**Background**
Contract assemblers of small electrical housings still drive most of their screws by hand. They need a dual-station automatic screwdriving machine for the bench, where one operator reloads one station while the machine works at the other. They run the machines themselves and pay for the repairs.

The first job is a die-cast housing, 75 by 270 mm and 0.42 kg. It takes sixteen M3 pan-head cross-recess screws (heads 5.6 mm), spread over 66 by 258 mm. It has two 4.1 mm locating holes, 260 mm apart.

**Goals**
- Finish 60 housings an hour. Unloading and loading one takes about 15 s.
- Tighten to any set torque from 0.6 to 1.6 N m, and report each screw that misses its torque or does not seat.
- Repeat each position within 0.1 mm.
- Carry 10 kg at each station, and screwing tools of up to 5 kg on the head.
- Let a fitter change any drive, supply or circuit board within 30 minutes, with the machine on its bench. Wearing parts are to be standard trade items.

**Constraints**
- Bench space: 950 mm wide, 750 mm deep and 900 mm high, moving parts included, mains plug and loose pendant lead excluded.
- Mass: at most 75 kg, for two people with a lifting trolley.
- Supply: 230 V single phase, 600 W; shop air at 0.4 to 0.6 MPa.
- Indoor use at 10 to 35 °C, two shifts, with some metal dust from the screws.
- Electrical equipment to EN 60204-1. The head must not sink when power fails or the stop is pressed.
- 300 machines a year, at a works cost of about €4,500 each.
- The maker has a general machine shop with turning, milling, sheet-metal work, welding and painting. Its suppliers cover castings, extrusions, mouldings, springs, circuit boards and motion parts.

## Design

**What sixty housings an hour asks**

Sixty an hour leaves 60 s for sixteen screws. I allow 3.1 s a screw: 0.3 s to lift off the pickup, 0.6 to cross, 0.4 down, 0.5 to drive, 0.4 up, 0.6 back and 0.3 down. That is 50 s a housing. With one station, 15 s of loading would make it 65 s, which is too slow. With two, loading costs no time, and one screwdriver serves both. A second screwdriver would buy speed that nobody asked for.

The loads are:
- a table with fixture and 10 kg, about 12.7 kg
- a head with a 5 kg tool, about 11 kg along the beam
- the push on the screw
- the jam, when the nozzle lands on something solid and the vertical drive pushes with its peak of 450 N.

**Who moves: the head or the work**

A gantry could travel over two fixed fixtures. It would then carry columns, beam and head, about 19 kg, front to back, and sweep over the operator's hands. I fix the gantry instead. The head crosses 500 mm, and each table runs 300 mm front to back, which brings its fixture out to the front edge for loading. The outermost screws lie 204 mm either side of the middle, so this housing uses 408 mm of the 500. The screw presenter stands between the tables, on the shortest way to both.

Fully forward, the right fixture would pass 36 mm above a stop button set among the others, too close for a hand to strike it from above. The stop therefore sits at the console's right end, 32 mm beside the fixture's path. Only the open lid leans over it, 230 mm up.

The frame is two extruded side rails, two 30 by 100 mm columns and a beam 100 mm high and 128 mm deep. With 60 N sideways at the beam and about 383 mm of free column, F·h³/(24·E·I) gives 0.01 mm of sway (I = 160,000 mm⁴ each).

**Three belts, and why no servos**

Servo motors on ball screws would repeat better, but three such sets would take too much of €4,500. X and both tables get the same 1.2 N m stepper, a 20-tooth pulley and a 15 mm belt with steel cords. At a pitch radius of 9.55 mm the motor pulls 125 N at rest and about 60 N at speed. That gives a full table 60/12.7 = 4.7 m/s² and the head 5.4 m/s², so either reaches 600 mm/s in about 0.13 s. Each strand is drawn to 65 N, so none goes slack at 60 N. At rest the motor's shaft then carries 130 N, which is its rating. A pull with the carriage close to the motor adds up to about 55 N for a moment, which makes 185 N and is too much. A motor rated for that, or a bearing for the shaft's free end, must come first; then the life of the motor's bearings is to be tested.

Each table rides on one 15 mm profile rail with two blocks. A second rail would resist tilting better, at the price of two more rails, four blocks and two milled seats per machine. The outermost screw is 43 mm off the rail, and 68 N there tilts the table sideways with only 2.9 N m. Lengthwise, a screw can lie 162 mm ahead of the blocks' middle. In a jam, the drive's 450 N and 60 N of weight make 510 N. At the outermost screw that tilts the table with 22 N m; at the front one, 510 × 162 / 46 + 510 / 2 puts 2.1 kN on the front block. Both are to be checked against the block's ratings. X has two 12 mm rails, 54 mm apart, because the bit hangs about 145 mm in front of them. In a jam, 450 N × 145 / 54 puts 1.2 kN on each rail, or 0.6 kN a block.

A full table that coasts into its end brings ½ × 12.7 × 0.6² = 2.3 J. Whether the polyurethane buffers, 15 by 15 mm, can take that isn't shown; if their maker allows less, larger ones must be fitted.

**A screw for the vertical axis**

The same belt drive would fail here. A 5 kg tool and its slider weigh 60 N, which is all that the belt gives at speed. A ball screw of 10 mm lead turns 0.4 N m into about 220 N, and a full motor step is 0.05 mm instead of 0.3, fine enough to read how deep a screw sits. The drive is to be set to 0.8 N m at most, which caps its push in a jam at 450 N. The weight of 60 N turns the screw back with 0.10 N m, and a spring-applied 0.4 N m brake holds it without power.

**Pressing and catching the screw**

The driver floats 12 mm on its own short rail under a spring. Spring and weight together press the bit with 45 to 68 N, whatever the height of the work. A sensor trips 2 mm into the float; with the vertical position, that tells whether the screw is home. In a jam the float bottoms on its stop, 44 mm behind and 19 mm beside the bit. Over blocks 35.5 mm apart, 450 N then loads each with 0.56 kN along the lever and 0.24 kN sideways.

Suction holds the screw in a sprung tip bored 5.8 mm for the 5.6 mm heads. A bronze guide keeps the 4 mm bit central and seals round it. One milled bracket sits on the driver's nose and grips the nozzle, with both bores made in one set-up, so nothing needs aligning by hand.

The screwdriver is a bought 200 W servo unit for 0.5 to 1.8 N m that reports torque and angle.

**Holding the housing**

Each fixture is phenolic laminate, sawn and milled from sheet, so a new housing needs no tooling. Two nests with tapered pins locate the work. A hinged lid with 10 mm guide holes closes over it on magnets.

**How 300 a year decides the making**

Rails, columns, beam, table bodies, covers and carriages are 6063 extrusions. At 300 to 600 lengths of each a year the dies are soon paid for, and slots, screw ports and cable chambers come free. Extruded faces are not true enough for guides, so the sections carry 0.4 mm of stock there, and each long rail lies against a milled shoulder. The head's plates and blocks are milled 6061. Deck, tables, panels and end plates are cut by laser; the head's cover is bent and welded steel.

**Wires, air and the drawer**

Cables and air rise inside the left column, leave through the top of the beam and reach the head by a drag chain. The supplies, drives, relay, valve and controller board sit on a 5 mm aluminium tray that runs in grooves of the side rails. Four screws in the rear panel release it, and it comes out backwards. Motors, belts, rails, bearings and switches are trade parts.

**Putting it together**

Side rails are bolted to cross bars, then come console, feet and floor. The deck goes on with the table motors already under it, and the table modules are built on that. The left column goes onto its dowels, the beam against it, and the right column closes the frame. The beam's upper dowels enter slots, which take up the scatter of jig-drilled holes. Head, cables and drawer follow.

**Against the brief**

The model that follows does not yet have the changes called for below, and is not to be released without them.

- 60 housings an hour: about 72 by estimate; to be tested.
- Torque 0.6 to 1.6 N m: met, 0.5 to 1.8. Reporting: torque, angle and seating are all read; to be tested.
- 0.1 mm: to be tested. The belt axes have no encoders, so a lost step shows only at the next homing; how often to home is to be worked out.
- 10 kg a station: the belt gives it 4.7 m/s², but missed until the motor's shaft can bear 185 N. 5 kg on the head: met for lifting, 60 N of 220, but missed along the beam for the same reason; a heavier tool also presses harder and may need a softer float spring.
- Repair in 30 minutes: to be tested. The drawer needs about 500 mm free behind the machine. The bench space leaves 110 mm of depth, less what the guard takes; can the buyer keep the rest free for repairs?
- Wearing parts from the trade: missed for the bit guide, the nozzle tip and the two springs, which are made to drawing. Guide, tip and nozzle spring must give way to a catalogue vacuum pickup for M3, and the float spring to a catalogue spring of like force; fit and price are to be worked out. Belts, rails, bearings, buffers and bits are trade items.
- Width: about 865 mm with the driver's cable loop at the left end. Depth: about 640 mm with the pendant's plug. Height: 790 mm. All three are met without the guard; to be checked with it.
- Mass: about 65 kg by estimate, which leaves 10 kg for the guard; to be weighed with it.
- 600 W: 288 W for steppers, 36 W for controls and 200 W for the spindle, at 88% efficiency, make 595 W, which leaves 5 W. The safety relay, its contactors and the guard may want more, but X and the working table stand while a screw is driven, so not all of it is drawn at once; to be measured.
- Air at 0.4 to 0.6 MPa: the regulator is made for 0.05 to 0.85; suction at 0.4 is to be tested.
- 10 to 35 °C and two shifts: to be tested. Metal dust: missed until the air intake has a filter; then to be tested.
- No sinking: the brake holds, with 0.4 N m against 0.10; the short drop before it bites is to be measured.
- EN 60204-1: missed for the stop, the rest to be tested. The stop acts through a single relay. If that sticks, the motors stay live, so a safety relay with two monitored contactors must replace it; their room on the tray, with what the guard's doors add, and their price are to be worked out.
- €4,500: not costed; to be done before release, guard included. Stepper belts, one rail a table, one screwdriver and laminate fixtures serve it.

Weak spots remain. There is no guard or light curtain. A curtain would stand too near, as a hand at 2 m/s comes 260 mm while a table brakes for 0.13 s, so an enclosure must be added, after a risk assessment, before the machine is put to use. Each station needs its own interlocked door, which stops that table alone, and a screen towards the head, or loading one would halt the other; whether this fits in the 85 mm of width and 110 mm each of depth and height that are left, and how the screen lets the head cross, are to be worked out. The guard has to stand ahead of a fixture that is fully forward, and so of the whole console; stop, buttons and keypad must move to the guard's front. Behind the fixed covers, the rails have only their blocks' wipers against dust. The rear panel's air intake has no filter, so metal dust can reach the open circuit board; one must be added, and the cooling checked with it. Over the presenter, only the control program keeps the head from going too low; an interlock that doesn't rely on it is to be worked out.

design.py (build123d, millimetres) builds the pieces and their assembly, and ends with product, the parts list, where each made piece names the folder of its shop programs. Its other words: bodies: what moves as one, the first standing still; joins: how the copies of a body hold; joints: a tree, each at 0 in the pose drawn; stops: copies that meet at the end of a range; couples: gears, screws, belts and cables; springs: their two ends; cables: drawn only; order: each copy with the way it comes from, and how far; show: about six seconds of the product at work; slings: cloth or cord fast to two bodies; yearly: how many are made in a year; spec: the ratings, loads, sizes and flows of such a product; drives: what moves each axis; tools: tool points with their payload. Part 1 of 5:

FILE: design.py
"""Dual-station screwdriving robot: a fixed gantry (X, Z) over two tables (Y), with a servo driver and vacuum pickup."""

import math
from contextlib import contextmanager
from functools import cache

from build123d import *


UP, DOWN, RIGHT, LEFT, BACK, FRONT = (0, 0, 1), (0, 0, -1), (1, 0, 0), (-1, 0, 0), (0, 1, 0), (0, -1, 0)
SIDES = (-1, 1)

# Metric screws: pitch, clearance hole, counterbore, socket cap head, button head (across, high), key
PITCH = {3: 0.5, 4: 0.7, 5: 0.8, 6: 1.0, 10: 1.5, 12: 1.5}  # M12 is the cable gland's fine thread
CLEAR = {3: 3.4, 4: 4.5, 5: 5.5, 6: 6.6}
COUNTERBORE = {3: 6, 4: 8, 5: 10}
CAP_HEAD = {3: 5.5, 4: 7, 5: 8.5, 6: 10}
BUTTON_HEAD = {3: (5.7, 1.65), 4: (7.6, 2.2), 5: (9.5, 2.75)}
KEY = {3: 2, 4: 2.5, 5: 3, 6: 4}
SUNK_HEAD = 2.24  # ISO 10642 head, in diameters
LEAD_IN = 0.5
DOWEL_FIT = 0.02  # a dowel's hole is reamed this much under in the piece that keeps it, and over in the other
DOWEL_SLOT_PLAY, DOWEL_SLIDE = 0.04, 1  # of two dowels in jig-made holes, one enters a slot that points to the other
DATUM_PIN, DATUM_OUT, HEAD_DOWEL, GANTRY_DOWEL = (3, 10), 2.5, (4, 16), (5, 20)  # ISO 2338
TOOTHED_WASHER = {4: (4.3, 8, 0.5), 5: (5.3, 10, 0.6)}  # DIN 6798 A
SHEET, PLATE = 1.5, 2
WINDOW_R = 5
GROMMET, SMALL_GROMMET, AIR_GROMMET = (12, 8, 9), (6, 4, 12), (20, 15, 4)  # hole, bore, length

# Base; x from its middle, y from the console's nose, z from the bench
BASE_W, BASE_D, BASE_H, BASE_Z = 700, 600, 120, 52
HALF = BASE_W / 2 - PLATE
DECK_Z, DECK_T = BASE_Z + BASE_H, 6
CONSOLE_D, CONSOLE_WALL = 56, 2.5
SLOPE_RUN, SLOPE_DROP = 46, 42
NOSE_Z, SETBACK, CONSOLE_Z = 91, 12, 54
CONSOLE_OUTLINE = [(CONSOLE_D, DECK_Z), (SLOPE_RUN, DECK_Z), (0, DECK_Z - SLOPE_DROP), (0, NOSE_Z), (SETBACK, NOSE_Z), (SETBACK, CONSOLE_Z), (CONSOLE_D, CONSOLE_Z)]
CONSOLE_PORTS = [(46, 166.5), (5.5, 127.5), (5, 96), (17, 59)]
SLOPE = Plane((0, SLOPE_RUN / 2, DECK_Z - SLOPE_DROP / 2), RIGHT, (0, -SLOPE_DROP, SLOPE_RUN))
APRON = Plane((0, SETBACK, 75), RIGHT, FRONT)
BUTTON_PITCH, BUTTON_HOLE = 53.5, 16.2
BUTTON_X = [-105, *(49 + k * BUTTON_PITCH for k in range(5))]
STOP_X = BUTTON_X[-1] + BUTTON_PITCH  # at the end, clear of the right fixture when it comes forward
KEYPAD_X, KEYPAD, KEYPAD_CUT, KEYPAD_R = -225, (112, 44), (100, 32), 3
DSUB_X, DSUB_CUT, DSUB_SCREWS = -274, (19.6, 11), 25  # D-sub shell size E
USB_X, USB_CUT, USB_SCREWS = -208, (16, 9), 30  # USB type A panel socket
ROCKER_X, ROCKER_CUT = 280, (30.2, 22.2)
APRON_CUTS, APRON_R = [(DSUB_X, DSUB_CUT), (USB_X, USB_CUT), (ROCKER_X, ROCKER_CUT)], 2
RAIL_W, RAIL_WALL, LEDGE_W, LEDGE_T = 26, 2.5, 16, 6
INNER = HALF - RAIL_W - 0.2
LEDGE_X = HALF - RAIL_W - LEDGE_W / 2
SLOT_OPEN, SLOT_W, SLOT_LIP, SLOT_D = 8.2, 14, 2, 9  # slot 8, for M6 slot nuts
SIDE_SLOTS_Z, SLOT_COVER_L = (74, 156), 310
PORT_X, PORT_Z, PORT_SPAN = 334, BASE_Z + BASE_H / 2, 32
CORNER, CORNER_SCREWS = (20, 14, 70), 58
CROSS_Y, CROSS_W, CROSS_H, CROSS_SCREWS = (150, 480), 40, 20, 22
CROSS_Z = DECK_Z - DECK_T - CROSS_H
FOOT_X, FOOT_D, FOOT_BAR_W, FOOT_BAR_T = 292, 60, 60, 12
FOOT_Y = (CONSOLE_D + FOOT_BAR_W / 2, BASE_D - FOOT_BAR_W / 2)
BAY_Y = (CONSOLE_D + FOOT_BAR_W + 2, BASE_D - FOOT_BAR_W - 2)  # between the foot bars
FOOT_BAR_Z = BASE_Z + LEDGE_T
FOOT_STUD_TOP = FOOT_BAR_Z + FOOT_BAR_T - 1
FLOOR_SCREWS = [(s * LEDGE_X, y) for s in SIDES for y in (140, 328, 516)]
REAR = Plane((0, BASE_D, PORT_Z), LEFT, BACK)
FAN_X, FAN_SCREWS = -40, 50  # on the rear panel, seen from behind
INLET_X, INLET_CUT, INLET_SCREWS = -265, (27.5, 32), 36  # IEC 60320 C14

# Earth studs on the case, gantry and head; each stands on a spot that is masked for coating
PANEL_EARTH, CONSOLE_EARTH, RAIL_EARTH_Y, DECK_EARTH, BEAM_EARTH, HEAD_EARTH = (-225, 0), (250, 36), 330, (60, 300), (-320, 14), (0, 222)
BARE_SPOT, TAG_L, TAG_Z, TAG_LEAD = 12, 18, 2.5, 12

# Electrical tray: a drawer that runs in the side rails and comes out to the rear, with the rear panel
TRAY_Z, TRAY_T, TRAY_PLAY, TRAY_FRONT, TRAY_RIB = 74, 5, 0.5, 120, (8, 3)
TRAY_W, TRAY_TOP = 2 * (HALF - RAIL_W - TRAY_PLAY), TRAY_Z + TRAY_T
TRAY_BLOCK, TRAY_BLOCK_X, TRAY_BLOCK_SCREWS = (40, 16), 290, 26
SUPPLY_AT, SUPPLY_SCREWS = (230, 430), (50, 150)
SMALL_SUPPLY_AT, SMALL_SUPPLY_SCREWS = (232, 170), (62, 74)
DRIVE_X, DRIVE_Y, DRIVE_SCREWS = {"x": -266, "z": -120, "left table": -35, "right table": 50}, 330, 112  # with two lanes that pass under the table motors
SERVO_AT, SERVO_SCREWS = (-60, 487), 140
TERMINALS_AT, TERMINAL_SCREWS = (232, 262), 100
RELAY_AT, RELAY_SCREWS = (70, 200), 68
VALVE_AT, VALVE_SCREWS = (55, 430), 35
EARTH_AT = {"inlet": (300, 500, 0), "rear panel": (225, 550, 0), "supply": (205, 302, -90), "small supply": (188, 229, -90), "spindle drive": (52, 525, 90), "console": (150, 150, 180),
            "right rail": (300, 430, 180), "left rail": (-296, 435, 180), "deck": (112, 335, 180), "beam": (-215, 425, 90), "head": (-215, 437, 90)}  # x, y, and the turn of the tag
BOARD_AT, BOARD, BOARD_T, STANDOFF_H = (-60, 185), (170, 110), 1.6, 8
BOARD_TOP = TRAY_TOP + STANDOFF_H + BOARD_T
BOARD_HOLES = [(x, y) for x in (-80, 0, 80) for y in (-50, 0, 50) if x or y]
BOARD_PLUGS = {"x": (-64, 48), "z": (-47, 48), "left table": (-30, 48), "right table": (-13, 48), "spindle": (15, 48), "left home": (33, 48), "right home": (47, 48), "presenter": (61, 48),
               "x home": (-78, 35), "head": (-78, 16), "valve": (78, 29), "fan": (78, 15), "24 V": (78, -14), "stop": (78, -33),
               "pendant": (-64, -48), "usb": (-42, -48), "keypad": (-20, -48), "buttons": (30, -48)}

# Belt axes, each in its own frame: x along the travel towards the motor, y across, z out of its bed
BELT_PITCH, BELT_W, BELT_BACK, BELT_LAND, BELT_TOOTH, PULLEY_TEETH = 3, 15, 0.8, 0.38, 1.1, 20
PITCH_R = BELT_PITCH * PULLEY_TEETH / (2 * math.pi)
BED_T, BELT_Z, WEB_Z, WEB_T = 3, 14, 22, 5.5
WEB_TOP = WEB_Z + WEB_T
MOTOR_SIDE, MOTOR_L, MOTOR_HOLES, MOTOR_PILOT, MOTOR_FLANGE = 56.4, 56, 47.14, 38.1, 5  # NEMA 23
SHAFT_D, SHAFT_L, SHAFT_FLAT, SET_SCREW_Z = 8, 21, 3.5, -4
GUIDES = {12: dict(high=8, waist=10, pitch=25, top=13, gap=3, wide=27, long=34.7, steel=21.7, holes=(15, 20), deep=3.5),  # miniature profile rails
          15: dict(high=10, waist=12.6, pitch=40, top=16, gap=4, wide=32, long=42.1, steel=26.7, holes=(20, 25), deep=4)}
RAIL_SINK, BLOCK_SINK = 4.5, {12: 2.5, 15: 3}
BLOCK_SPAN = 46
SEAT_STOCK, SHOULDER_W, SHOULDER_H = 0.4, 3, 2  # guide faces are milled; each rail lies against a shoulder
LIP_T, LIP_GAP = 4, 1  # a carriage's block pads run out in lips, which clear the rail and meet the buffers
IDLER_W, IDLER_BEARING, IDLER_SPACER, IDLER_SHIM = 16, (5, 11, 5), (5.1, 6.8), 0.5  # 685; shims and sleeve touch its inner ring only
FORK_W, FORK_H, FORK_NOSE, FORK_WEB, FORK_L, FORK_FOOT = 22, 23.5, 6, 12, 28, 13
FORK_GAP = IDLER_W + 2 * IDLER_SHIM + 0.1
FORK_BACK, FORK_SLOT, IDLER_PIN, PIN_HOLE = 15, (6.6, 3.6), (4.99, 24), 4.96  # a pin 5 h8 slides through the bearings and is tight in the fork
FORK_SCREWS, ANCHOR_X, ANCHOR_T, TENSION_SCREWS = -22, -34, 6, 14
FORK_WAY, FORK_WAY_R = (14, FORK_W + 2), 3.5  # half of it notches a carriage's end, which passes fork and idler as the buffer gives
CLAMP_SCREWS = [(-12, 1.5), (12, 1.5)]
BUFFER_D, BUFFER_H, BUFFER_Z = 15, 15, 14
STOP_L, STOP_W, STOP_T, STOP_SCREWS = 28, 14, 8, (15, 24)
HOME_Y, HOME_AHEAD, HOME_SCREWS = -31, 12, (8, 16)
FLAG_L, FLAG_FOOT, FLAG_H, FLAG_SCREWS = 20, 19.5, 9.5, (9.5, 16.5)
FLAG_Z = WEB_Z + WEB_T / 2

# Y modules
Y_X, Y_MID, Y_TRAVEL, Y_POSE, Y_L = 161, 315, 300, -45, 514
Y_BODY_W, Y_RIB, Y_COVER_W, Y_COVER_T, Y_H, Y_LIP_Z = 106, (8, 9), 128, 2.5, 31, 16.5
Y_BODY_PORT, Y_COVER_PORT = (49, 5), (60, 25)
Y_RAIL_L, Y_SEAT_W, Y_SEAT = 396, 16, WEB_Z - GUIDES[15]["top"]
Y_BELT, Y_IDLER, Y_MOTOR, Y_CABLE = 31, -212, 238, 247
Y_CARRIAGE_L, Y_CHEEK, Y_CHEEK_T, Y_CHEEK_TOP, Y_BLOCK_PAD = 100, 71, 10, 32, 34
Y_END = (Y_TRAVEL + Y_CARRIAGE_L) / 2
Y_BODY_SCREWS = [(y - Y_MID, s * Y_BELT) for y in CROSS_Y for s in SIDES]
TABLE, TABLE_T, TABLE_SCREWS, FIXTURE_SCREWS = (190, 152), 6, 80, (140, 90)

# Fixtures, from the middle of the base plate's underside; the hinge is at -x
FIXTURE_X, FIXTURE_Y, FIXTURE, FIXTURE_T, FIXTURE_H = 177, 237.5, (190, 280), 10, 60
FIXTURE_Z = DECK_Z + Y_CHEEK_TOP + TABLE_T
TABLE_AHEAD = Y_MID + Y_POSE - FIXTURE_Y
WALL_X, WALL_L, WALL_T, WALL_SCREWS = -90, 192, 10, (-80, 0, 80)
HINGE_X, HINGE_Y, HINGE_L, HINGE_LEAF, HINGE_T, HINGE_R, HINGE_SCREWS = -82.5, 68, 40, 12, 2.5, 3, (8, 26)
HINGE_HEEL, LID_OPEN = (3.3, 5.5), 110  # the leaves' heels meet, and hold the lid open
LID_X, LID_L, LID_T, LID_TAB = (-80, 92), 284, 8, (8, 30)
REST_X, REST_Y, REST, REST_SCREWS = 79, 80, (12, 70), 46
MAGNET, MAGNET_SPAN = (6, 3), 18
WORK_X, WORK_W, WORK_L, WORK_GAP = 6, 75, 270, 1.5
GUIDE_HOLE = 10
GUIDE_HOLES = [(WORK_X + s * 33, (k - 2.5) * 43) for s in SIDES for k in range(6)] + [(WORK_X + s * 21, t * 129) for s in SIDES for t in SIDES]
NEST_Y, NEST_W, NEST_T, NEST_STEP, NEST_H, NEST_SCREWS = 132.5, 127, 15, 12, 24, 100
NEST_WAYS, NEST_RECESS, NEST_RECESS_R, NEST_RECESS_D = [(-16, 14), (16, 14)], (15, 9), 3.5, 4
WORK_PIN, WORK_PIN_Y, WORK_PIN_OUT, WORK_PIN_NOSE = (4, 16), 130, 6, (1.6, 4.5)  # the nose catches a hole 1.2 mm aside

# Gantry
COLUMN_W, COLUMN_D, COLUMN_Y, COLUMN_TOP = 30, 100, 400, 634
COLUMN_INNER, COLUMN_OUTER, COLUMN_END = 5, 4, 8  # walls
COLUMN_BOLTS_Y = (432, 468)
COLUMN_DOWELS = [(420, 96), (480, 128)]  # in the side rails' webs
COLUMN_CAP_SCREWS = (16, 92)
DUCT_Y, DUCT_W, DUCT_H, UPPER_DUCT_Z, UPPER_DUCT_H = 464, 40, 20, 586, 56  # cable windows
BEAM_Y, BEAM_Z, BEAM_H, BEAM_FRONT, BEAM_REAR, BEAM_WALL = 432, 582, 100, 30, 98, 3
BEAM_L = 2 * (HALF - PLATE)
BEAM_PORTS = [(s * 43, z) for s in SIDES for z in (-9, -54)]
BEAM_DOWELS, BEAM_DOWEL_LAND = [(s * 42, 2.5) for s in SIDES], 8
BEAM_OUTLET_X, BEAM_OUTLET = -333, (22, 34)
BEAM_COVER_L, BEAM_COVER_H, BEAM_COVER_T, BEAM_COVER_SCREWS = 738, 83, 4, (720, 46)
NAME_PLATE_AT, NAME_PLATE, NAME_PLATE_T, NAME_PLATE_SCREWS = (218, 0), (102, 64), 1, (94, 56)
HATCH_X, HATCH, HATCH_SCREWS, HATCH_WINDOW = 308, (76, 88), (64, 78), 64
X_TRAVEL, X_POSE, X_CARRIAGE_L = 500, 4, 90
X_END = (X_TRAVEL + X_CARRIAGE_L) / 2
X_RAIL_Y, X_RAIL_L, X_SEAT_W, X_SEAT = 27, 588, 14, WEB_Z - GUIDES[12]["top"]
X_IDLER, X_MOTOR, X_CABLE = -305.5, 317, (333, -30.5)
X_ARM, X_ARM_T, X_PAD, X_PAD_Z, X_REACH, X_BLOCK_PAD = 42.5, 3.5, 54, 31, 42, 28
X_PAD_SCREWS = [(x, s * 49.5) for x in (-30, 0, 30) for s in SIDES]
CHAIN_Y, CHAIN_W, CHAIN_H, CHAIN_WALL, CHAIN_R, CHAIN_PITCH = 498, 34, 25, 2.5, 48, 24
CHAIN_START, CHAIN_BEND, CHAIN_END, CHAIN_LUG = -308, 198, 9, 26
CHAIN_Z = BEAM_Z + BEAM_H / 2 + CHAIN_H / 2
CHAIN_SCREWS, CHAIN_RIB = (7, 19), (14, 4)

# Head, from the middle of the Z plate's lower front edge
HEAD_Y, HEAD_Z, HEAD_W = 366, 450, 92
HEAD_FRONT, HEAD_REAR, HEAD_BOTTOM, HEAD_TOP, HOOD_Z = -64, 109, -2, 340, 232
HEAD_NOTCH, HEAD_SLOT_TOP, HEAD_SLOT_W = (35, 72), 95, 7
VENTS, VENT = [(y, 263 + 10 * k) for y in (37, 83) for k in range(5)], (32, 4.5)
HEAD_SCREWS_Z = (19, 149, 280)
FILTER_AT, FILTER_SCREWS = (-24, 318), 26
Z_PLATE_W, Z_PLATE_T, Z_PLATE_H = HEAD_W - 2 * SHEET - 1, 10, 305  # 0.5 a side for the cover's paint and welds; its wide sides spring in under the screws, at about 50 MPa
Z_PLATE_SCREWS = [(s * 39, z) for s in SIDES for z in (35, 135)]
CROSS_PLATE_T, CROSS_PLATE_Z = 14, (23, 210)
Z_DOWN, Z_UP, Z_LIFT = 65, 35, 30  # from the pickup point: the ends of the stroke, and the height for crossing
Z_RAIL_X, Z_RAIL_Z, Z_RAIL_L, Z_BLOCKS_Z = -16, 117, 212, (100, 165)
SLIDER_X, SLIDER_Z, SLIDER_T = (-34, 3), (-31, 207), 20
SLIDER_FACE = -GUIDES[15]["top"] - SLIDER_T
SCREW_X, SCREW_Y, SCREW_D, SCREW_LEAD, SCREW_Z = 23, -24, 12, 10, (98, 260)  # ball screw 1210
NUT_D, NUT_L, NUT_FLANGE, NUT_HOLES = 24, 30, 10, 22.6
NUT_ARM_T, NUT_ARM_SINK, NUT_ARM_HOLES = 14, 6, (22, 15)  # screws on one diagonal, dowels on the other
LOWER_BLOCK_H, UPPER_BLOCK_H, BLOCK_W, BLOCK_SCREWS, BEARING_CAP_T, BEARING_CAP_SCREWS = 12, 17.8, 38, 24, 3, 28
THRUST_BEARING, TAIL_BEARING = (10, 26, 8), (8, 16, 5)  # 7000 and 688
TAIL_SEAT = (16.02, 6)  # the tail bearing slides in it, with 1 mm of room below
UPPER_BLOCK_Z = SCREW_Z[1] - 2
THRUST_TOP = SCREW_Z[1] + 2 * THRUST_BEARING[2]  # 0.2 above the block, so that the cap presses on the rings
BLOCK_FIXINGS_Z = (SCREW_Z[0] - LOWER_BLOCK_H / 2, UPPER_BLOCK_Z + 5)
UPPER_BUFFER_BORE, LOWER_BUFFER_BORE = 14, 17  # rubber rings round the screw, as long as the room that the travel leaves
LOWER_BUFFER_H, UPPER_BUFFER_H = SLIDER_Z[1] - NUT_L - Z_DOWN - SCREW_Z[0], UPPER_BLOCK_Z - SLIDER_Z[1] - NUT_FLANGE - Z_UP
Z_HOME_X, Z_HOME_Z, Z_FLAG_Y = -9, SLIDER_Z[1] + Z_UP + HOME_AHEAD, -19.5  # the blade runs 7 deep in the switch's slot
Z_MOTOR_AT, Z_BELT_Z, Z_BELT_SPAN = (14, 58), 325, 82.5
Z_BELT_TURN = math.degrees(math.atan2(SCREW_Y - Z_MOTOR_AT[1], SCREW_X - Z_MOTOR_AT[0]))
MOTOR_PLATE_T, MOTOR_PLATE_X, MOTOR_PLATE_Y, MOTOR_PLATE_SCREWS, MOTOR_PLATE_DOWELS = 8, (-39.5, 43.5), (-46, 92), (-34, -8, 38), (-15, 29)
MOTOR_SLIDE, MOTOR_SLIDE_OUT, PILOT_SLOT = 8.5, 1.5, MOTOR_PILOT + 0.4  # slid in by 7, the motor lets the belt over the flanges
MOTOR_SLOTS_AT = (Z_MOTOR_AT[0], Z_MOTOR_AT[1] + MOTOR_SLIDE_OUT - MOTOR_SLIDE / 2)
BRAKE_D, BRAKE_H = 40, 20
BRAKE_SCREWS = [(16 * math.cos(math.radians(a)), 16 * math.sin(math.radians(a))) for a in (30, 150, 270)]
EJECTOR_AT, EJECTOR_SCREWS = (-30, 279), [(7.5, -20), (7.5, 18)]
JUNCTION_AT, JUNCTION_SCREWS, HEAD_CABLE_HOLE = (-29, 240), 18, (-10, 282)
CHAIN_BRACKET_X, CHAIN_BRACKET_W, CHAIN_BRACKET_T, CHAIN_BRACKET_SCREWS, CHAIN_RISER = 24, 40, 4, 20, HEAD_REAR + 2
FLOAT_TRAVEL, FLOAT_RAIL_X, FLOAT_RAIL_Z, FLOAT_RAIL_L, FLOAT_BLOCKS_Z = 12, -14, 15, 90, (-12, 23.5)  # bottomed under 450 N, a block bears 0.8 of its 3.9 kN
FLOAT_W, FLOAT_T, FLOAT_Z, FLOAT_SCREWS = 60, 10, (-36, 57), 40
FLOAT_Y = SLIDER_FACE - GUIDES[12]["top"] - FLOAT_T / 2
ROD_X, EAR_Z = -35, (-26, -20)
LUG_Z, LUG_H, LUG_D, LUG_SCREWS = FLOAT_Z[1] + FLOAT_TRAVEL, 12, 24, (-25, -3)
TONGUE_X, TONGUE_Z, SENSOR_Z, SENSOR_GAP, SENSOR_LEG = -10, 39, FLOAT_Z[1] + 2, 0.5, 6  # the tongue trips the sensor 2 mm into the float
SENSOR_L, SENSOR_NUT = 25, (5, 7, 2.5)
BIT_Y, BIT_D, BIT_Z = -98, 4, (-143, -63)
DRIVER, DRIVER_R, DRIVER_FLANGE, DRIVER_L, DRIVER_NOSE, DRIVER_SCREWS = (65, 50), 7, 12, 128, 26, (50, 34)
DRIVER_PLATE_W, DRIVER_PLATE_T, DRIVER_PLATE_Y = 80, 12, (-135, -68)
BRACKET_W, BRACKET_Y, BRACKET_LEG, BRACKET_ARM, BRACKET_SCREWS, BRACKET_R = 24, -57, 10, 10, 12, 6.5
BRACKET_RING, BRACKET_TOE, BRACKET_SLIT, BRACKET_CLAMP_Y, PILOT_PLAY = 32, -15, 2.5, -11, 0.02  # the ring sits on the driver's nose, the slit foot grips the nozzle
NOZZLE_Z, NOZZLE_D, NOZZLE_AF, NOZZLE_HEX, NOZZLE_STUB, NOZZLE_BOSS, NOZZLE_PORT_Z, ELBOW_RISE = -100, 14, 19, 13, 13, 6, -5.5, 45
BRACKET_H = FLOAT_Z[0] - DRIVER_PLATE_T - NOZZLE_Z
NOZZLE_BUSH = (8, 10, 10)  # lined with PTFE, for the tip to slide in
NOZZLE_BORE, NOZZLE_SEAT = NOZZLE_BUSH[1], NOZZLE_HEX + NOZZLE_BOSS - NOZZLE_BUSH[2]
TIP_D, TIP_BORE, TIP_HEAD_D, TIP_HEAD, TIP_L, TIP_TRAVEL = NOZZLE_BUSH[0] - 0.03, 5.8, 9.3, 2, 38, 8  # bore for M3 pan heads of 5.6
GUIDE_FLANGE, GUIDE_SEAT, GUIDE_PRESS, GUIDE_NOSE, GUIDE_BORE, GUIDE_LAND, GUIDE_RELIEF = (12, 1.5), 5, 0.04, 6.6, 4.1, 6, 4.5
GUIDE_L = NOZZLE_STUB + NOZZLE_SEAT - TIP_HEAD - TIP_TRAVEL
FLOAT_SPRING = dict(wire=1.2, outer=8, active_coils=30, free_length=102, fitted_length=LUG_Z - EAR_Z[1])  # 25 to 48 N; with the float's weight, 45 to 68 N on the bit
NOZZLE_SPRING = dict(wire=0.7, outer=9.2, active_coils=5, free_length=22, fitted_length=NOZZLE_STUB - GUIDE_SEAT + NOZZLE_SEAT - TIP_HEAD)  # 4.8 N; at 0.8 bar, suction draws the tip in with 1.9 N

# Presenter, pendant, air
PRESENTER, PRESENTER_Y, PRESENTER_STEP, PRESENTER_SCREWS = (130, 200, 155), 250, (85, 72), (40, 150)
RISER, RISER_X, RISER_SCREWS, SHELF_T = 40, 53, 140, 6
MOUNT_W, MOUNT_Y, MOUNT_T, MOUNT_SCREWS = 146, (195, 472), 10, [(s * 55, y) for s in SIDES for y in (208, 461)]
MOUNT_SLIDE = 4  # sets the pickup point under the bit
PRESENTER_MID = PRESENTER_Y + PRESENTER[1] / 2
PRESENTER_Z = DECK_Z + MOUNT_T + RISER + SHELF_T
PRESENTER_CABLE = (0, 515)
PENDANT, PENDANT_AT = (92, 124, 26), (-12, 93)
REGULATOR_Y, REGULATOR_Z, REGULATOR_SCREWS, AIR_HOLE = 422, 398, [(27, 22), (43, 22)], (470, 513)


def pattern(size, at=(0, 0)):
    """The four corners of a rectangle."""
    return [(at[0] + s * size[0] / 2, at[1] + t * size[1] / 2) for s in SIDES for t in SIDES]


def pair(span):
    return (-span / 2, span / 2)


def level(points, z):
    return [(x, y, z) for x, y in points]


def upright(points, y):
    return [(x, y, z) for x, z in points]


def facing(points, way=UP):
    return [Plane(p, z_dir=way).location for p in points]


def rail_holes(size, length):
    count = int((length - 12) // GUIDES[size]["pitch"]) + 1
    return [(k - (count - 1) / 2) * GUIDES[size]["pitch"] for k in range(count)]


def datum_pins(size, length, x, z):
    """Beside the end screws of an upright rail."""
    return [(x - (size + DATUM_PIN[0]) / 2, z + s * rail_holes(size, length)[-1]) for s in SIDES]


def stop_holes(end, y):
    return [(s * (end + BUFFER_H + x), y) for s in SIDES for x in STOP_SCREWS]


def tension_holes(idler, y):
    return [(idler + x, y + v) for x in (FORK_SCREWS, ANCHOR_X) for v in pair(TENSION_SCREWS)]


# Features, each added to the part or sketch that is being built. A hole starts at its point, on a face that looks along way.
def rect(x0, x1, y0, y1, mode=Mode.ADD):
    with Locations(((x0 + x1) / 2, (y0 + y1) / 2)):
        Rectangle(abs(x1 - x0), abs(y1 - y0), mode=mode)


def block(x0, x1, y0, y1, z0, z1, mode=Mode.ADD):
    with Locations(((x0 + x1) / 2, (y0 + y1) / 2, (z0 + z1) / 2)):
        Box(abs(x1 - x0), abs(y1 - y0), abs(z1 - z0), mode=mode)


def boss(points, d, length, way=UP):
    with Locations(*facing(points, way)):
        Cylinder(d / 2, length, align=(Align.CENTER, Align.CENTER, Align.MIN))


def drilled(points, d, depth, way=UP):
    with Locations(*facing(points, way)):
        Cylinder(d / 2, depth, align=(Align.CENTER, Align.CENTER, Align.MAX), mode=Mode.SUBTRACT)


def coned(points, mouth, d, way=UP, point=90):
    with Locations(*facing(points, way)):
        Cone(d / 2, mouth / 2, (mouth - d) / 2 / math.tan(math.radians(point / 2)), align=(Align.CENTER, Align.CENTER, Align.MAX), mode=Mode.SUBTRACT)


def seat(points, d, depth, way=UP):
    """A bore that fits, with its lead-in."""
    drilled(points, d, depth, way)
    coned(points, d + 2 * LEAD_IN, d, way)


def reamed(points, d, depth, way=UP, blind=False):
    """A dowel's hole; a blind one is drilled 1.5 deeper."""
    drilled(points, d, depth, way)
    if blind:
        drilled(points, round(d - 0.2, 1), depth + 1.5, way)


def jig_reamed(points, d, depth, way=UP):
    """A blind dowel's hole that ends in the drill's point."""
    drilled(points, d, depth, way)
    coned([Vector(p) - Vector(way) * depth for p in points], d - 0.2, 0.5, way, point=118)


def dowel_slot(point, d, depth, way, along):
    """With its lead-in."""
    for rim, deep, taper in ((0, depth, 0), (LEAD_IN, LEAD_IN, 45)):
        with BuildSketch(Plane(point, along, -Vector(way))) as slot:
            SlotCenterToCenter(DOWEL_SLIDE, d + DOWEL_SLOT_PLAY + 2 * rim)
        extrude(slot.sketch, amount=deep, taper=taper, mode=Mode.SUBTRACT)


def counterbored(points, m, depth, way=UP, sink=None):
    drilled(points, CLEAR[m], depth, way)
    drilled(points, COUNTERBORE[m], sink or m + 0.4, way)


def countersunk(points, m, depth, way=UP):
    drilled(points, CLEAR[m], depth, way)
    coned(points, SUNK_HEAD * m, CLEAR[m], way)


def tapped(points, m, depth, way=UP, blind=False):
    """A thread at its major diameter; a blind one is drilled three pitches deeper."""
    drilled(points, m, depth, way)
    if blind:
        drilled(points, m - PITCH[m], depth + 3 * PITCH[m], way)


def window(plane, at, size, radius, depth):
    with BuildSketch(plane) as outline:
        with Locations(at):
            RectangleRounded(*size, radius)
    extrude(outline.sketch, amount=-depth, mode=Mode.SUBTRACT)


def slotted(points, d, slide, depth):
    """Slots along y, from above."""
    with BuildSketch(Plane.XY.offset(points[0][2])) as slots:
        with Locations(*[p[:2] for p in points]):
            SlotCenterToCenter(slide, d, rotation=90)
    extrude(slots.sketch, amount=-depth, mode=Mode.SUBTRACT)


def near(corners, *points):
    return [corners.sort_by_distance((*p, 0))[0] for p in points]


# ---- Base
def side_rail_section():
    """Across from the outer face, up from the lower edge."""
    with BuildSketch() as section:
        rect(0, RAIL_W, 0, BASE_H)
        for z in (0, CROSS_Z - BASE_Z - LEDGE_T):
            rect(RAIL_W, RAIL_W + LEDGE_W, z, z + LEDGE_T)
        for z in (TRAY_Z - TRAY_RIB[1] - BASE_Z, TRAY_TOP + TRAY_PLAY - BASE_Z):  # the tray's runners
            rect(RAIL_W, RAIL_W + TRAY_RIB[0], z, z + TRAY_RIB[1])
        for z in (z - BASE_Z for z in SIDE_SLOTS_Z):
            rect(0, SLOT_LIP, z - SLOT_OPEN / 2, z + SLOT_OPEN / 2, Mode.SUBTRACT)
            rect(SLOT_LIP, SLOT_D, z - SLOT_W / 2, z + SLOT_W / 2, Mode.SUBTRACT)
            rect(SLOT_D + RAIL_WALL, RAIL_W - RAIL_WALL, z - SLOT_W / 2, z + SLOT_W / 2, Mode.SUBTRACT)
        rect(10, 16, BASE_H - SLOT_LIP, BASE_H, Mode.SUBTRACT)  # slot 6 along the top
        rect(7.5, 18.5, BASE_H - 6.5, BASE_H - SLOT_LIP, Mode.SUBTRACT)
        for z0, z1 in ((4, 12.5), (31.5, 39), (49, 71), (81, 94.5)):  # chambers
            rect(RAIL_WALL, RAIL_W - RAIL_WALL, z0, z1, Mode.SUBTRACT)
    return section.sketch


def make_left_side_rail():
    length, ledge = BASE_D - CONSOLE_D, HALF - LEDGE_X
    with BuildPart() as rail:
        extrude(Plane.XZ * side_rail_section(), amount=length, dir=BACK)
        window(Plane.YZ.offset(RAIL_W), (DUCT_Y - CONSOLE_D, BASE_H / 2), (DUCT_W, DUCT_H), WINDOW_R, RAIL_W)
        tapped([(ledge, y + v - CONSOLE_D, CROSS_Z - BASE_Z) for y in CROSS_Y for v in pair(CROSS_SCREWS)], 5, LEDGE_T)
        countersunk([(ledge, y + v - CONSOLE_D, 0) for y in FOOT_Y for v in pair(CROSS_SCREWS)], 5, LEDGE_T, DOWN)
        tapped([(ledge, y - CONSOLE_D, 0) for x, y in FLOOR_SCREWS if x < 0], 4, LEDGE_T, DOWN)
        tapped([(ledge, RAIL_EARTH_Y - CONSOLE_D, CROSS_Z - BASE_Z)], 4, LEDGE_T)
        reamed([(0, y - CONSOLE_D, z - BASE_Z) for y, z in COLUMN_DOWELS], GANTRY_DOWEL[0] - DOWEL_FIT, RAIL_W, LEFT)
        for y, way in ((0, FRONT), (length, BACK)):
            tapped([(HALF - PORT_X, y, BASE_H / 2 + z) for z in pair(PORT_SPAN)], 5, 13, way, blind=True)
    return rail.part


def make_right_side_rail():
    with BuildPart() as rail:
        add(mirror(make_left_side_rail(), Plane.YZ, mode=Mode.PRIVATE))
    return rail.part


def make_cross_member():
    with BuildPart() as bar:
        block(-INNER, INNER, *pair(CROSS_W), 0, CROSS_H)
        counterbored(level(pattern((2 * LEDGE_X, CROSS_SCREWS)), CROSS_H), 5, CROSS_H)
        tapped([(s * Y_X + t * Y_BELT, 0, CROSS_H) for s in SIDES for t in SIDES], 4, 13, blind=True)
    return bar.part


def make_foot_bar():
    with BuildPart() as bar:
        block(-INNER, INNER, *pair(FOOT_BAR_W), 0, FOOT_BAR_T)
        tapped(level(pattern((2 * LEDGE_X, CROSS_SCREWS)), FOOT_BAR_T), 5, FOOT_BAR_T)
        tapped([(s * FOOT_X, 0, FOOT_BAR_T) for s in SIDES], 10, FOOT_BAR_T)
    return bar.part


def under_modules(points):
    """From a Y module's frame to the deck's, for both modules."""
    return [(s * Y_X - v, Y_MID + u) for s in SIDES for u, v in points]


Y_HOME_HOLES = [(Y_END + HOME_AHEAD + x, HOME_Y) for x in HOME_SCREWS]


def make_deck():
    motors = under_modules([(Y_MOTOR, Y_BELT)])
    with BuildPart() as deck:
        block(-INNER, INNER, CONSOLE_D + 0.2, BASE_D - 0.2, 0, DECK_T)
        drilled(level(under_modules(Y_BODY_SCREWS), DECK_T), CLEAR[4], DECK_T)
        drilled(level(under_modules(Y_HOME_HOLES), DECK_T), CLEAR[3], DECK_T)
        tapped(level(under_modules(tension_holes(Y_IDLER, Y_BELT)), DECK_T), 3, DECK_T)
        tapped(level(under_modules(stop_holes(Y_END, 0)), DECK_T), 4, DECK_T)
        drilled(level(motors, DECK_T), MOTOR_PILOT + 0.3, DECK_T)
        tapped([p for at in motors for p in level(pattern((MOTOR_HOLES, MOTOR_HOLES), at), DECK_T)], 4, DECK_T)
        tapped(level(MOUNT_SCREWS, DECK_T), 5, DECK_T)
        drilled(level(under_modules([(Y_CABLE, HOME_Y)]), DECK_T), GROMMET[0] + 0.5, DECK_T)
        tapped([(*PRESENTER_CABLE, DECK_T)], 12, DECK_T)
        tapped([(*DECK_EARTH, DECK_T)], 4, DECK_T)
    return deck.part


def console_section():
    with BuildSketch() as section:
        Polygon(*CONSOLE_OUTLINE, align=None)
        add(offset(section.sketch, -CONSOLE_WALL, kind=Kind.INTERSECTION, mode=Mode.PRIVATE), mode=Mode.SUBTRACT)
        rect(CONSOLE_D - 2 * CONSOLE_WALL, CONSOLE_D, CONSOLE_Z + CONSOLE_WALL, DECK_Z - CONSOLE_WALL, Mode.SUBTRACT)
        with Locations(*CONSOLE_PORTS):
            Circle(4)
    return section.sketch


def make_console():
    with BuildPart() as console:
        extrude(Plane.YZ * console_section(), amount=HALF, both=True)
        drilled([SLOPE.from_local_coords((x, 0, 0)) for x in (*BUTTON_X, STOP_X)], BUTTON_HOLE, CONSOLE_WALL, SLOPE.z_dir)
        window(SLOPE, (KEYPAD_X, 0), KEYPAD_CUT, KEYPAD_R, CONSOLE_WALL)
        for x, size in APRON_CUTS:
            window(APRON, (x, 0), size, APRON_R, CONSOLE_WALL)
        drilled([APRON.from_local_coords((x + u, 0, 0)) for x, span in ((DSUB_X, DSUB_SCREWS), (USB_X, USB_SCREWS)) for u in pair(span)], CLEAR[3], CONSOLE_WALL, FRONT)
        drilled([(*CONSOLE_EARTH, CONSOLE_Z)], CLEAR[4], CONSOLE_WALL, DOWN)
        for s in SIDES:
            tapped([(s * HALF, y, z) for y, z in CONSOLE_PORTS], 3, 8, (s, 0, 0), blind=True)
    return console.part


CORNER_CAP_SCREWS = CONSOLE_PORTS + [(CONSOLE_D - CORNER[1] / 2, PORT_Z + z) for z in pair(CORNER_SCREWS)]


def make_corner_cap():
    with BuildPart() as cap:
        with BuildSketch():
            Polygon(*CONSOLE_OUTLINE, align=None)
        extrude(amount=PLATE, dir=UP)
        drilled(level(CORNER_CAP_SCREWS, PLATE), CLEAR[3], PLATE)
    return cap.part


def make_corner_block():
    width, depth, height = CORNER
    with BuildPart() as corner:
        block(0, width, -depth, 0, *pair(height))
        drilled([(HALF - PORT_X, 0, z) for z in pair(PORT_SPAN)], CLEAR[5], depth, BACK)
        tapped([(0, -depth / 2, z) for z in pair(CORNER_SCREWS)], 3, 8, LEFT, blind=True)
    return corner.part


PANEL_TRAY_HOLES = [(s * TRAY_BLOCK_X, TRAY_TOP + TRAY_BLOCK[1] / 2 - PORT_Z) for s in SIDES]


def make_rear_panel():
    with BuildPart() as panel:
        with BuildSketch():
            RectangleRounded(2 * HALF, BASE_H, 2)
            with Locations((FAN_X, 0)):
                for y, length in ((0, 54), (8, 50), (-8, 50), (16, 42), (-16, 42), (24, 22), (-24, 22)):  # fan grille
                    with Locations((0, y)):
                        SlotOverall(length, 5, mode=Mode.SUBTRACT)
            with Locations((170, 0)), GridLocations(12, 1, 14, 1):  # air intake
                SlotOverall(60, 5, rotation=90, mode=Mode.SUBTRACT)
            with Locations((INLET_X, 0)):
                RectangleRounded(*INLET_CUT, 1, mode=Mode.SUBTRACT)
        extrude(amount=SHEET)
        drilled(level(pattern((2 * PORT_X, PORT_SPAN)), SHEET), CLEAR[5], SHEET)
        drilled(level([*pattern((FAN_SCREWS, FAN_SCREWS), (FAN_X, 0)), *PANEL_TRAY_HOLES, PANEL_EARTH], SHEET), CLEAR[4], SHEET)
        drilled([(INLET_X + x, 0, SHEET) for x in pair(INLET_SCREWS)], CLEAR[3], SHEET)
    return panel.part


def make_floor():
    with BuildPart() as floor:
        block(-HALF + 10, HALF - 10, *BAY_Y, 0, SHEET)
        fillet(floor.edges().filter_by(Axis.Z), 3)
        drilled(level(FLOOR_SCREWS, SHEET), CLEAR[4], SHEET)
    return floor.part


DRIVE_HOLES = [(x, DRIVE_Y + v) for x in DRIVE_X.values() for v in pair(DRIVE_SCREWS)]
DRIVE_HOLES += [(SERVO_AT[0] + u, SERVO_AT[1]) for u in pair(SERVO_SCREWS)] + [(RELAY_AT[0], RELAY_AT[1] + v) for v in pair(RELAY_SCREWS)]
DIN_RAIL_HOLES = [(TERMINALS_AT[0] + u, TERMINALS_AT[1]) for u in pair(TERMINAL_SCREWS)]
VALVE_HOLES = [(VALVE_AT[0] - 9, VALVE_AT[1] + v) for v in pair(VALVE_SCREWS)]
STANDOFFS = [(BOARD_AT[0] + x, BOARD_AT[1] + y) for x, y in BOARD_HOLES]
TRAY_BLOCKS = [(s * TRAY_BLOCK_X, BASE_D - TRAY_BLOCK[1] / 2) for s in SIDES]
TRAY_BLOCK_HOLES = [(x + u, y) for x, y in TRAY_BLOCKS for u in pair(TRAY_BLOCK_SCREWS)]


def make_tray():
    with BuildPart() as tray:
        block(*pair(TRAY_W), TRAY_FRONT, BASE_D, 0, TRAY_T)
        fillet(tray.edges().filter_by(Axis.Z), 3)
        drilled(level(pattern(SUPPLY_SCREWS, SUPPLY_AT) + TRAY_BLOCK_HOLES, TRAY_T), CLEAR[4], TRAY_T)
        drilled(level(pattern(SMALL_SUPPLY_SCREWS, SMALL_SUPPLY_AT), TRAY_T), CLEAR[3], TRAY_T)
        tapped(level([*DRIVE_HOLES, *DIN_RAIL_HOLES, *(at[:2] for at in EARTH_AT.values())], TRAY_T), 4, TRAY_T)
        tapped(level(VALVE_HOLES + STANDOFFS, TRAY_T), 3, TRAY_T)
    return tray.part


def make_tray_block():
    """Joins the rear panel to the tray."""
    length, side = TRAY_BLOCK
    with BuildPart() as joiner:
        block(*pair(length), *pair(side), 0, side)
        tapped([(x, 0, 0) for x in pair(TRAY_BLOCK_SCREWS)], 4, 9, DOWN, blind=True)
        tapped([(0, side / 2, side / 2)], 4, 10, BACK, blind=True)
    return joiner.part


def make_controller_board():
    with BuildPart() as board:
        with BuildSketch():
            Rectangle(*BOARD)
        extrude(amount=BOARD_T)
        drilled(level(BOARD_HOLES, BOARD_T), 3.2, BOARD_T)
    return board.part


# ---- Pieces that the belt axes share
def make_idler_fork():
    gap = BELT_Z - BED_T - FORK_GAP / 2
    with BuildPart() as fork:
        with BuildSketch(Plane.XZ) as side:
            rect(-FORK_BACK, FORK_NOSE, 0, FORK_H)
            rect(-FORK_L, -FORK_WEB, 0, FORK_FOOT)
            rect(-FORK_WEB, FORK_NOSE, gap, gap + FORK_GAP, Mode.SUBTRACT)
            fillet(near(side.vertices(), (-FORK_WEB, gap), (-FORK_WEB, gap + FORK_GAP), (-FORK_BACK, FORK_FOOT)), 3.2)
        extrude(amount=FORK_W / 2, both=True)
        with BuildSketch():
            with Locations(*[(FORK_SCREWS, y) for y in pair(TENSION_SCREWS)]):
                SlotOverall(*FORK_SLOT)
        extrude(amount=FORK_FOOT, mode=Mode.SUBTRACT)
        seat([(0, 0, 0)], PIN_HOLE, FORK_H, DOWN)
        tapped([(-FORK_L, 0, FORK_FOOT / 2)], 4, FORK_L - FORK_WEB + 1, LEFT)
    return fork.part


def make_tension_anchor():
    with BuildPart() as anchor:
        block(*pair(ANCHOR_T), *pair(FORK_W), 0, FORK_FOOT)
        drilled([(0, y, FORK_FOOT) for y in pair(TENSION_SCREWS)], CLEAR[3], FORK_FOOT)
        drilled([(ANCHOR_T / 2, 0, FORK_FOOT / 2)], CLEAR[4], ANCHOR_T, RIGHT)
    return anchor.part


def make_stop_block():
    """The buffer stands on its face at x = 0, in line with the travel."""
    with BuildPart() as stop:
        with BuildSketch(Plane.XZ) as side:
            rect(0, STOP_T, 0, BUFFER_Z + BUFFER_D / 2)
            rect(0, STOP_L, 0, STOP_T)
            fillet(near(side.vertices(), (STOP_T, STOP_T)), 3.2)
        extrude(amount=STOP_W / 2, both=True)
        drilled([(x, 0, STOP_T) for x in STOP_SCREWS], CLEAR[4], STOP_T)
        tapped([(0, 0, BUFFER_Z)], 4, STOP_T, LEFT)
    return stop.part


def make_flag():
    """The blade runs along x; the screws are at z = 0."""
    with BuildPart() as flag:
        with BuildSketch(Plane.XY.offset(WEB_T / 2)) as angle:
            rect(0, FLAG_L, *pair(SHEET))
            rect(0, SHEET, 0, FLAG_FOOT)
            fillet(near(angle.vertices(), (0, -SHEET / 2)), 2 * SHEET)
            fillet(near(angle.vertices(), (SHEET, SHEET / 2)), SHEET)
        extrude(amount=-FLAG_H)
        drilled([(SHEET, y, 0) for y in FLAG_SCREWS], CLEAR[3], SHEET, RIGHT)
    return flag.part


def lip_z(size):
    return WEB_Z - GUIDES[size]["top"] + GUIDES[size]["high"] + LIP_GAP


def carriage_cuts(length, blocks, size, belt):
    """The pads are milled down to the blocks' face, between the lips."""
    block(*pair(length - 2 * LIP_T), -X_ARM, X_ARM, lip_z(size), WEB_Z, Mode.SUBTRACT)
    window(Plane.XY.offset(WEB_TOP), (-length / 2, belt), FORK_WAY, FORK_WAY_R, WEB_T)
    counterbored([p for at in blocks for p in level(pattern(GUIDES[size]["holes"], at), WEB_TOP)] + [(x, belt + y, WEB_TOP) for x, y in CLAMP_SCREWS], 3, WEB_T, sink=BLOCK_SINK[size])
    tapped([(length / 2, HOME_Y + y, FLAG_Z) for y in FLAG_SCREWS], 3, 5.5, RIGHT, blind=True)


# ---- Y modules
Y_BLOCKS = [(x, 0) for x in pair(BLOCK_SPAN)]


def y_body_section(stock=0):
    edge = -15 / 2
    with BuildSketch() as section:
        rect(*pair(Y_BODY_W), 0, BED_T)
        rect(*pair(Y_SEAT_W), 0, Y_SEAT + stock)
        rect(edge - SHOULDER_W, edge + stock, 0, Y_SEAT + SHOULDER_H)
        for s in SIDES:
            rect(s * Y_BODY_W / 2, s * (Y_BODY_W / 2 - Y_RIB[0]), 0, Y_RIB[1])
    return section.sketch


def make_y_body():
    with BuildPart() as body:
        extrude(Plane.YZ * y_body_section(), amount=Y_L / 2, both=True)
        tapped([(x, 0, Y_SEAT) for x in rail_holes(15, Y_RAIL_L)], 3, Y_SEAT)
        drilled(level(stop_holes(Y_END, 0), Y_SEAT), CLEAR[4], Y_SEAT)
        tapped(level(Y_HOME_HOLES, BED_T), 3, BED_T)
        drilled(level(tension_holes(Y_IDLER, Y_BELT), BED_T), CLEAR[3], BED_T)
        countersunk(level(Y_BODY_SCREWS, BED_T), 4, BED_T)
        drilled([(Y_MOTOR, Y_BELT, BED_T), (Y_CABLE, HOME_Y, BED_T)], GROMMET[0], BED_T)
        for s in SIDES:
            tapped([(s * Y_L / 2, t * Y_BODY_PORT[0], Y_BODY_PORT[1]) for t in SIDES], 3, 8, (s, 0, 0), blind=True)
    return body.part


def y_cover_section():
    with BuildSketch() as section:
        rect(*pair(Y_COVER_W), Y_H - Y_COVER_T, Y_H)
        for s in SIDES:
            rect(s * Y_COVER_W / 2, s * (Y_COVER_W / 2 - Y_COVER_T), Y_LIP_Z, Y_H)
            rect(s * Y_COVER_W / 2, s * (Y_COVER_PORT[0] - 4), Y_COVER_PORT[1] - 4, Y_H)
            rect(s * 12, s * 38, Y_H - 0.5, Y_H, Mode.SUBTRACT)  # two shallow flutes
        chamfer(near(section.vertices(), (-Y_COVER_W / 2, Y_H), (Y_COVER_W / 2, Y_H)), 1)
    return section.sketch


def make_y_cover():
    with BuildPart() as cover:
        extrude(Plane.YZ * y_cover_section(), amount=Y_L / 2, both=True)
        for s in SIDES:
            tapped([(s * Y_L / 2, t * Y_COVER_PORT[0], Y_COVER_PORT[1]) for t in SIDES], 3, 8, (s, 0, 0), blind=True)
    return cover.part


Y_END_SCREWS = [(s * y, z) for s in SIDES for y, z in (Y_BODY_PORT, Y_COVER_PORT)]


def make_y_end_plate():
    with BuildPart() as plate:
        with BuildSketch() as outline:
            rect(*pair(Y_COVER_W), Y_LIP_Z - 2, Y_H)
            rect(*pair(Y_BODY_W + 1), 1, Y_H)
            fillet(outline.vertices(), 1)
        extrude(amount=PLATE)
        drilled(level(Y_END_SCREWS, PLATE), CLEAR[3], PLATE)
    return plate.part


def y_carriage_section(stock=0):
    """It dips under the cover's lips and rises outside them."""
    with BuildSketch() as section:
        rect(-54, 54, WEB_Z, WEB_TOP)
        rect(*pair(Y_BLOCK_PAD), lip_z(15), WEB_Z)
        for s in SIDES:
            rect(s * 48, s * 54, Y_RIB[1] + 1, WEB_TOP)
            rect(s * 48, s * Y_CHEEK, Y_RIB[1] + 1, Y_LIP_Z - 1)
            rect(s * (Y_CHEEK - Y_CHEEK_T / 2), s * (Y_CHEEK + Y_CHEEK_T / 2), Y_RIB[1] + 1, Y_CHEEK_TOP + stock)
    return section.sketch


def make_y_carriage():
    with BuildPart() as carriage:
        extrude(Plane.YZ * y_carriage_section(), amount=Y_CARRIAGE_L / 2, both=True)
        carriage_cuts(Y_CARRIAGE_L, Y_BLOCKS, 15, Y_BELT)
        tapped(level(pattern((TABLE_SCREWS, 2 * Y_CHEEK)), Y_CHEEK_TOP), 4, 12, blind=True)
    return carriage.part


def make_table():
    with BuildPart() as table:
        with BuildSketch():
            RectangleRounded(*TABLE, 3)
        extrude(amount=TABLE_T)
        countersunk(level(pattern((TABLE_SCREWS, 2 * Y_CHEEK), (TABLE_AHEAD, 0)), TABLE_T), 4, TABLE_T)
        tapped(level(pattern(FIXTURE_SCREWS), TABLE_T), 4, TABLE_T)
    return table.part


# ---- Fixtures
FIXTURE_HOLES = pattern(FIXTURE_SCREWS[::-1], (FIXTURE_X - Y_X, 0))
WALL_HOLES = [(WALL_X, y) for y in WALL_SCREWS] + [(REST_X, s * REST_Y + v) for s in SIDES for v in pair(REST_SCREWS)]
NEST_HOLES = pattern((NEST_SCREWS, 2 * NEST_Y), (WORK_X, 0))
HINGE_HOLES_Y = [s * HINGE_Y + v for s in SIDES for v in pair(HINGE_SCREWS[1])]
MAGNETS = [(REST_X, s * REST_Y + v) for s in SIDES for v in pair(MAGNET_SPAN)]
REST_H = FIXTURE_H - FIXTURE_T - LID_T

def make_fixture_base():
    with BuildPart() as base:
        with BuildSketch():
            RectangleRounded(*FIXTURE, 3)
        extrude(amount=FIXTURE_T)
        countersunk(level(FIXTURE_HOLES, FIXTURE_T), 4, FIXTURE_T)
        counterbored(level(WALL_HOLES, 0), 4, FIXTURE_T, DOWN)
        tapped(level(NEST_HOLES, FIXTURE_T), 4, FIXTURE_T)
    return base.part


def make_hinge_wall():
    height = FIXTURE_H - FIXTURE_T
    with BuildPart() as wall:
        block(*pair(WALL_T), *pair(WALL_L), 0, height)
        tapped([(0, y, 0) for y in WALL_SCREWS], 4, 12, DOWN, blind=True)
        tapped([(HINGE_X - HINGE_SCREWS[0] - WALL_X, y, height) for y in HINGE_HOLES_Y], 3, 9, blind=True)
    return wall.part


def make_lid_rest():
    with BuildPart() as rest:
        block(*pair(REST[0]), *pair(REST[1]), 0, REST_H)
        tapped([(0, y, 0) for y in pair(REST_SCREWS)], 4, 12, DOWN, blind=True)
        drilled([(0, y, REST_H) for y in pair(MAGNET_SPAN)], MAGNET[0] + 0.1, MAGNET[1])  # the magnets are glued in
    return rest.part


def make_lid():
    """Alike on both faces: turned over, it serves the other fixture."""
    tab_x, tab_y = LID_X[1] + LID_TAB[0], LID_TAB[1] - LID_L / 2
    with BuildPart() as lid:
        with BuildSketch() as outline:
            Polygon((LID_X[0], -LID_L / 2), (tab_x, -LID_L / 2), (tab_x, tab_y), (LID_X[1], tab_y + LID_TAB[0]), (LID_X[1], LID_L / 2), (LID_X[0], LID_L / 2), align=None)
            fillet(near(outline.vertices(), (LID_X[1], tab_y + LID_TAB[0])), 8)
            fillet(near(outline.vertices(), (LID_X[0], -LID_L / 2), (tab_x, -LID_L / 2), (tab_x, tab_y), (LID_X[1], LID_L / 2), (LID_X[0], LID_L / 2)), 3)
        extrude(amount=LID_T / 2, both=True)
        drilled(level(GUIDE_HOLES, LID_T / 2), GUIDE_HOLE, LID_T)
        tapped([(HINGE_X + HINGE_SCREWS[0], y, LID_T / 2) for y in HINGE_HOLES_Y], 3, LID_T)
        tapped(level(MAGNETS, LID_T / 2), 4, LID_T)  # steel keepers for the magnets
    return lid.part


def make_nest():
    with BuildPart() as nest:
        block(*pair(NEST_W), *pair(NEST_T), 0, NEST_STEP)
        block(*pair(WORK_W), *pair(NEST_T), 0, NEST_H)
        drilled([(x, 0, NEST_STEP) for x in pair(NEST_SCREWS)], CLEAR[4], NEST_STEP)
        drilled(upright(NEST_WAYS, -NEST_T / 2), CLEAR[4], NEST_T, FRONT)  # ways for the work's terminals, each in a recess
        for x, z in NEST_WAYS:
            window(Plane((x, NEST_T / 2, z), RIGHT, BACK), (0, 0), NEST_RECESS, NEST_RECESS_R, NEST_RECESS_D)
        drilled([(0, WORK_PIN_Y - NEST_Y, NEST_H)], WORK_PIN[0] + 0.1, WORK_PIN[1] - WORK_PIN_OUT)  # the locating pin is glued in
    return nest.part


# ---- Gantry
BEAM_BOLTS = [(BEAM_Y - z, BEAM_Z + y) for y, z in BEAM_PORTS]
BEAM_PINS = [(BEAM_Y - z, BEAM_Z + y) for y, z in BEAM_DOWELS]
COLUMN_BOLTS = [(y, z) for y in COLUMN_BOLTS_Y for z in SIDE_SLOTS_Z]


def column_section():
    """Outward from the inner face, back from the front face."""
    with BuildSketch() as section:
        rect(0, COLUMN_W, 0, COLUMN_D)
        chamfer(section.vertices(), 1)
        rect(COLUMN_INNER, COLUMN_W - COLUMN_OUTER, COLUMN_END, COLUMN_D - COLUMN_END, Mode.SUBTRACT)
        for y in (12, COLUMN_D - 15):  # two grooves down the inner face
            rect(0, 2, y, y + 3, Mode.SUBTRACT)
    return section.sketch


def on_column(points, x):
    return [(x, y - COLUMN_Y, z - BASE_Z) for y, z in points]


COLUMN_SLOT_AT = on_column(BEAM_PINS, 0)[1]


def column():
    height = COLUMN_TOP - BASE_Z
    with BuildPart() as post:
        extrude(column_section(), amount=height)
        for bolts, m, access in ((COLUMN_BOLTS, 6, 11), (BEAM_BOLTS, 5, 10.5)):
            drilled(on_column(bolts, 0), CLEAR[m], COLUMN_INNER, LEFT)
            drilled(on_column(bolts, COLUMN_W), access, COLUMN_OUTER, RIGHT)
        seat(on_column(COLUMN_DOWELS + BEAM_PINS[:1], 0), GANTRY_DOWEL[0] + DOWEL_FIT, COLUMN_INNER, LEFT)
        dowel_slot(COLUMN_SLOT_AT, GANTRY_DOWEL[0], COLUMN_INNER, LEFT, UP)
        window(Plane.YZ.offset(COLUMN_INNER), (DUCT_Y - COLUMN_Y, BASE_H / 2), (DUCT_W, DUCT_H), WINDOW_R, COLUMN_INNER)
        tapped([(BEAM_COVER_SCREWS[0] / 2 - HALF, 0, BEAM_Z - BASE_Z + z) for z in pair(BEAM_COVER_SCREWS[1])], 4, COLUMN_END, FRONT)
        tapped(level(pattern(COLUMN_CAP_SCREWS, (COLUMN_W / 2, COLUMN_D / 2)), height), 3, 8, blind=True)
    return post.part


def make_right_column():
    with BuildPart() as post:
        add(column())
        tapped(on_column([(REGULATOR_Y + y, REGULATOR_Z + z) for y, z in REGULATOR_SCREWS], COLUMN_W), 4, COLUMN_OUTER, RIGHT)
        drilled(on_column([AIR_HOLE], COLUMN_W), AIR_GROMMET[0], COLUMN_OUTER, RIGHT)
    return post.part


def make_left_column():
    with BuildPart() as post:
        add(mirror(column(), Plane.YZ, mode=Mode.PRIVATE))
        window(Plane.YZ, (DUCT_Y - COLUMN_Y, UPPER_DUCT_Z - BASE_Z), (DUCT_W, UPPER_DUCT_H), WINDOW_R, COLUMN_INNER)
    return post.part


def make_column_cap():
    with BuildPart() as cap:
        with BuildSketch():
            RectangleRounded(COLUMN_W, COLUMN_D, 1)
        extrude(amount=PLATE)
        drilled(level(pattern(COLUMN_CAP_SCREWS), PLATE), CLEAR[3], PLATE)
    return cap.part


def beam_section(stock=0):
    """Open to the front for the drive, with a closed chamber behind for motor and cables."""
    inside, edge = BEAM_H / 2 - BEAM_WALL, X_RAIL_Y + 12 / 2
    with BuildSketch() as section:
        rect(*pair(BEAM_H), -BEAM_REAR, BEAM_FRONT)
        rect(-inside, inside, BED_T, BEAM_FRONT, Mode.SUBTRACT)
        rect(-inside, inside, BEAM_WALL - BEAM_REAR, -BED_T, Mode.SUBTRACT)
        for y, z in BEAM_PORTS:
            rect(y - math.copysign(4.5, y), math.copysign(inside, y), z - 5, z + 5 + (z > -10))
        rect(inside - CHAIN_RIB[1], inside, *(BEAM_Y - CHAIN_Y + z for z in pair(CHAIN_RIB[0])))  # for the chain's screws
        for s in SIDES:
            rect(s * (X_RAIL_Y - X_SEAT_W / 2), s * edge, 0, X_SEAT + stock)
            rect(s * (edge - stock), s * (edge + SHOULDER_W), 0, X_SEAT + SHOULDER_H)
            rect(s * edge, s * inside, 0, BEAM_DOWEL_LAND)
            for z in (14, 2, -10, -22):  # fine lines along top and underside
                rect(s * BEAM_H / 2, s * (BEAM_H / 2 - 0.5), z, z + 2, Mode.SUBTRACT)
    return section.sketch
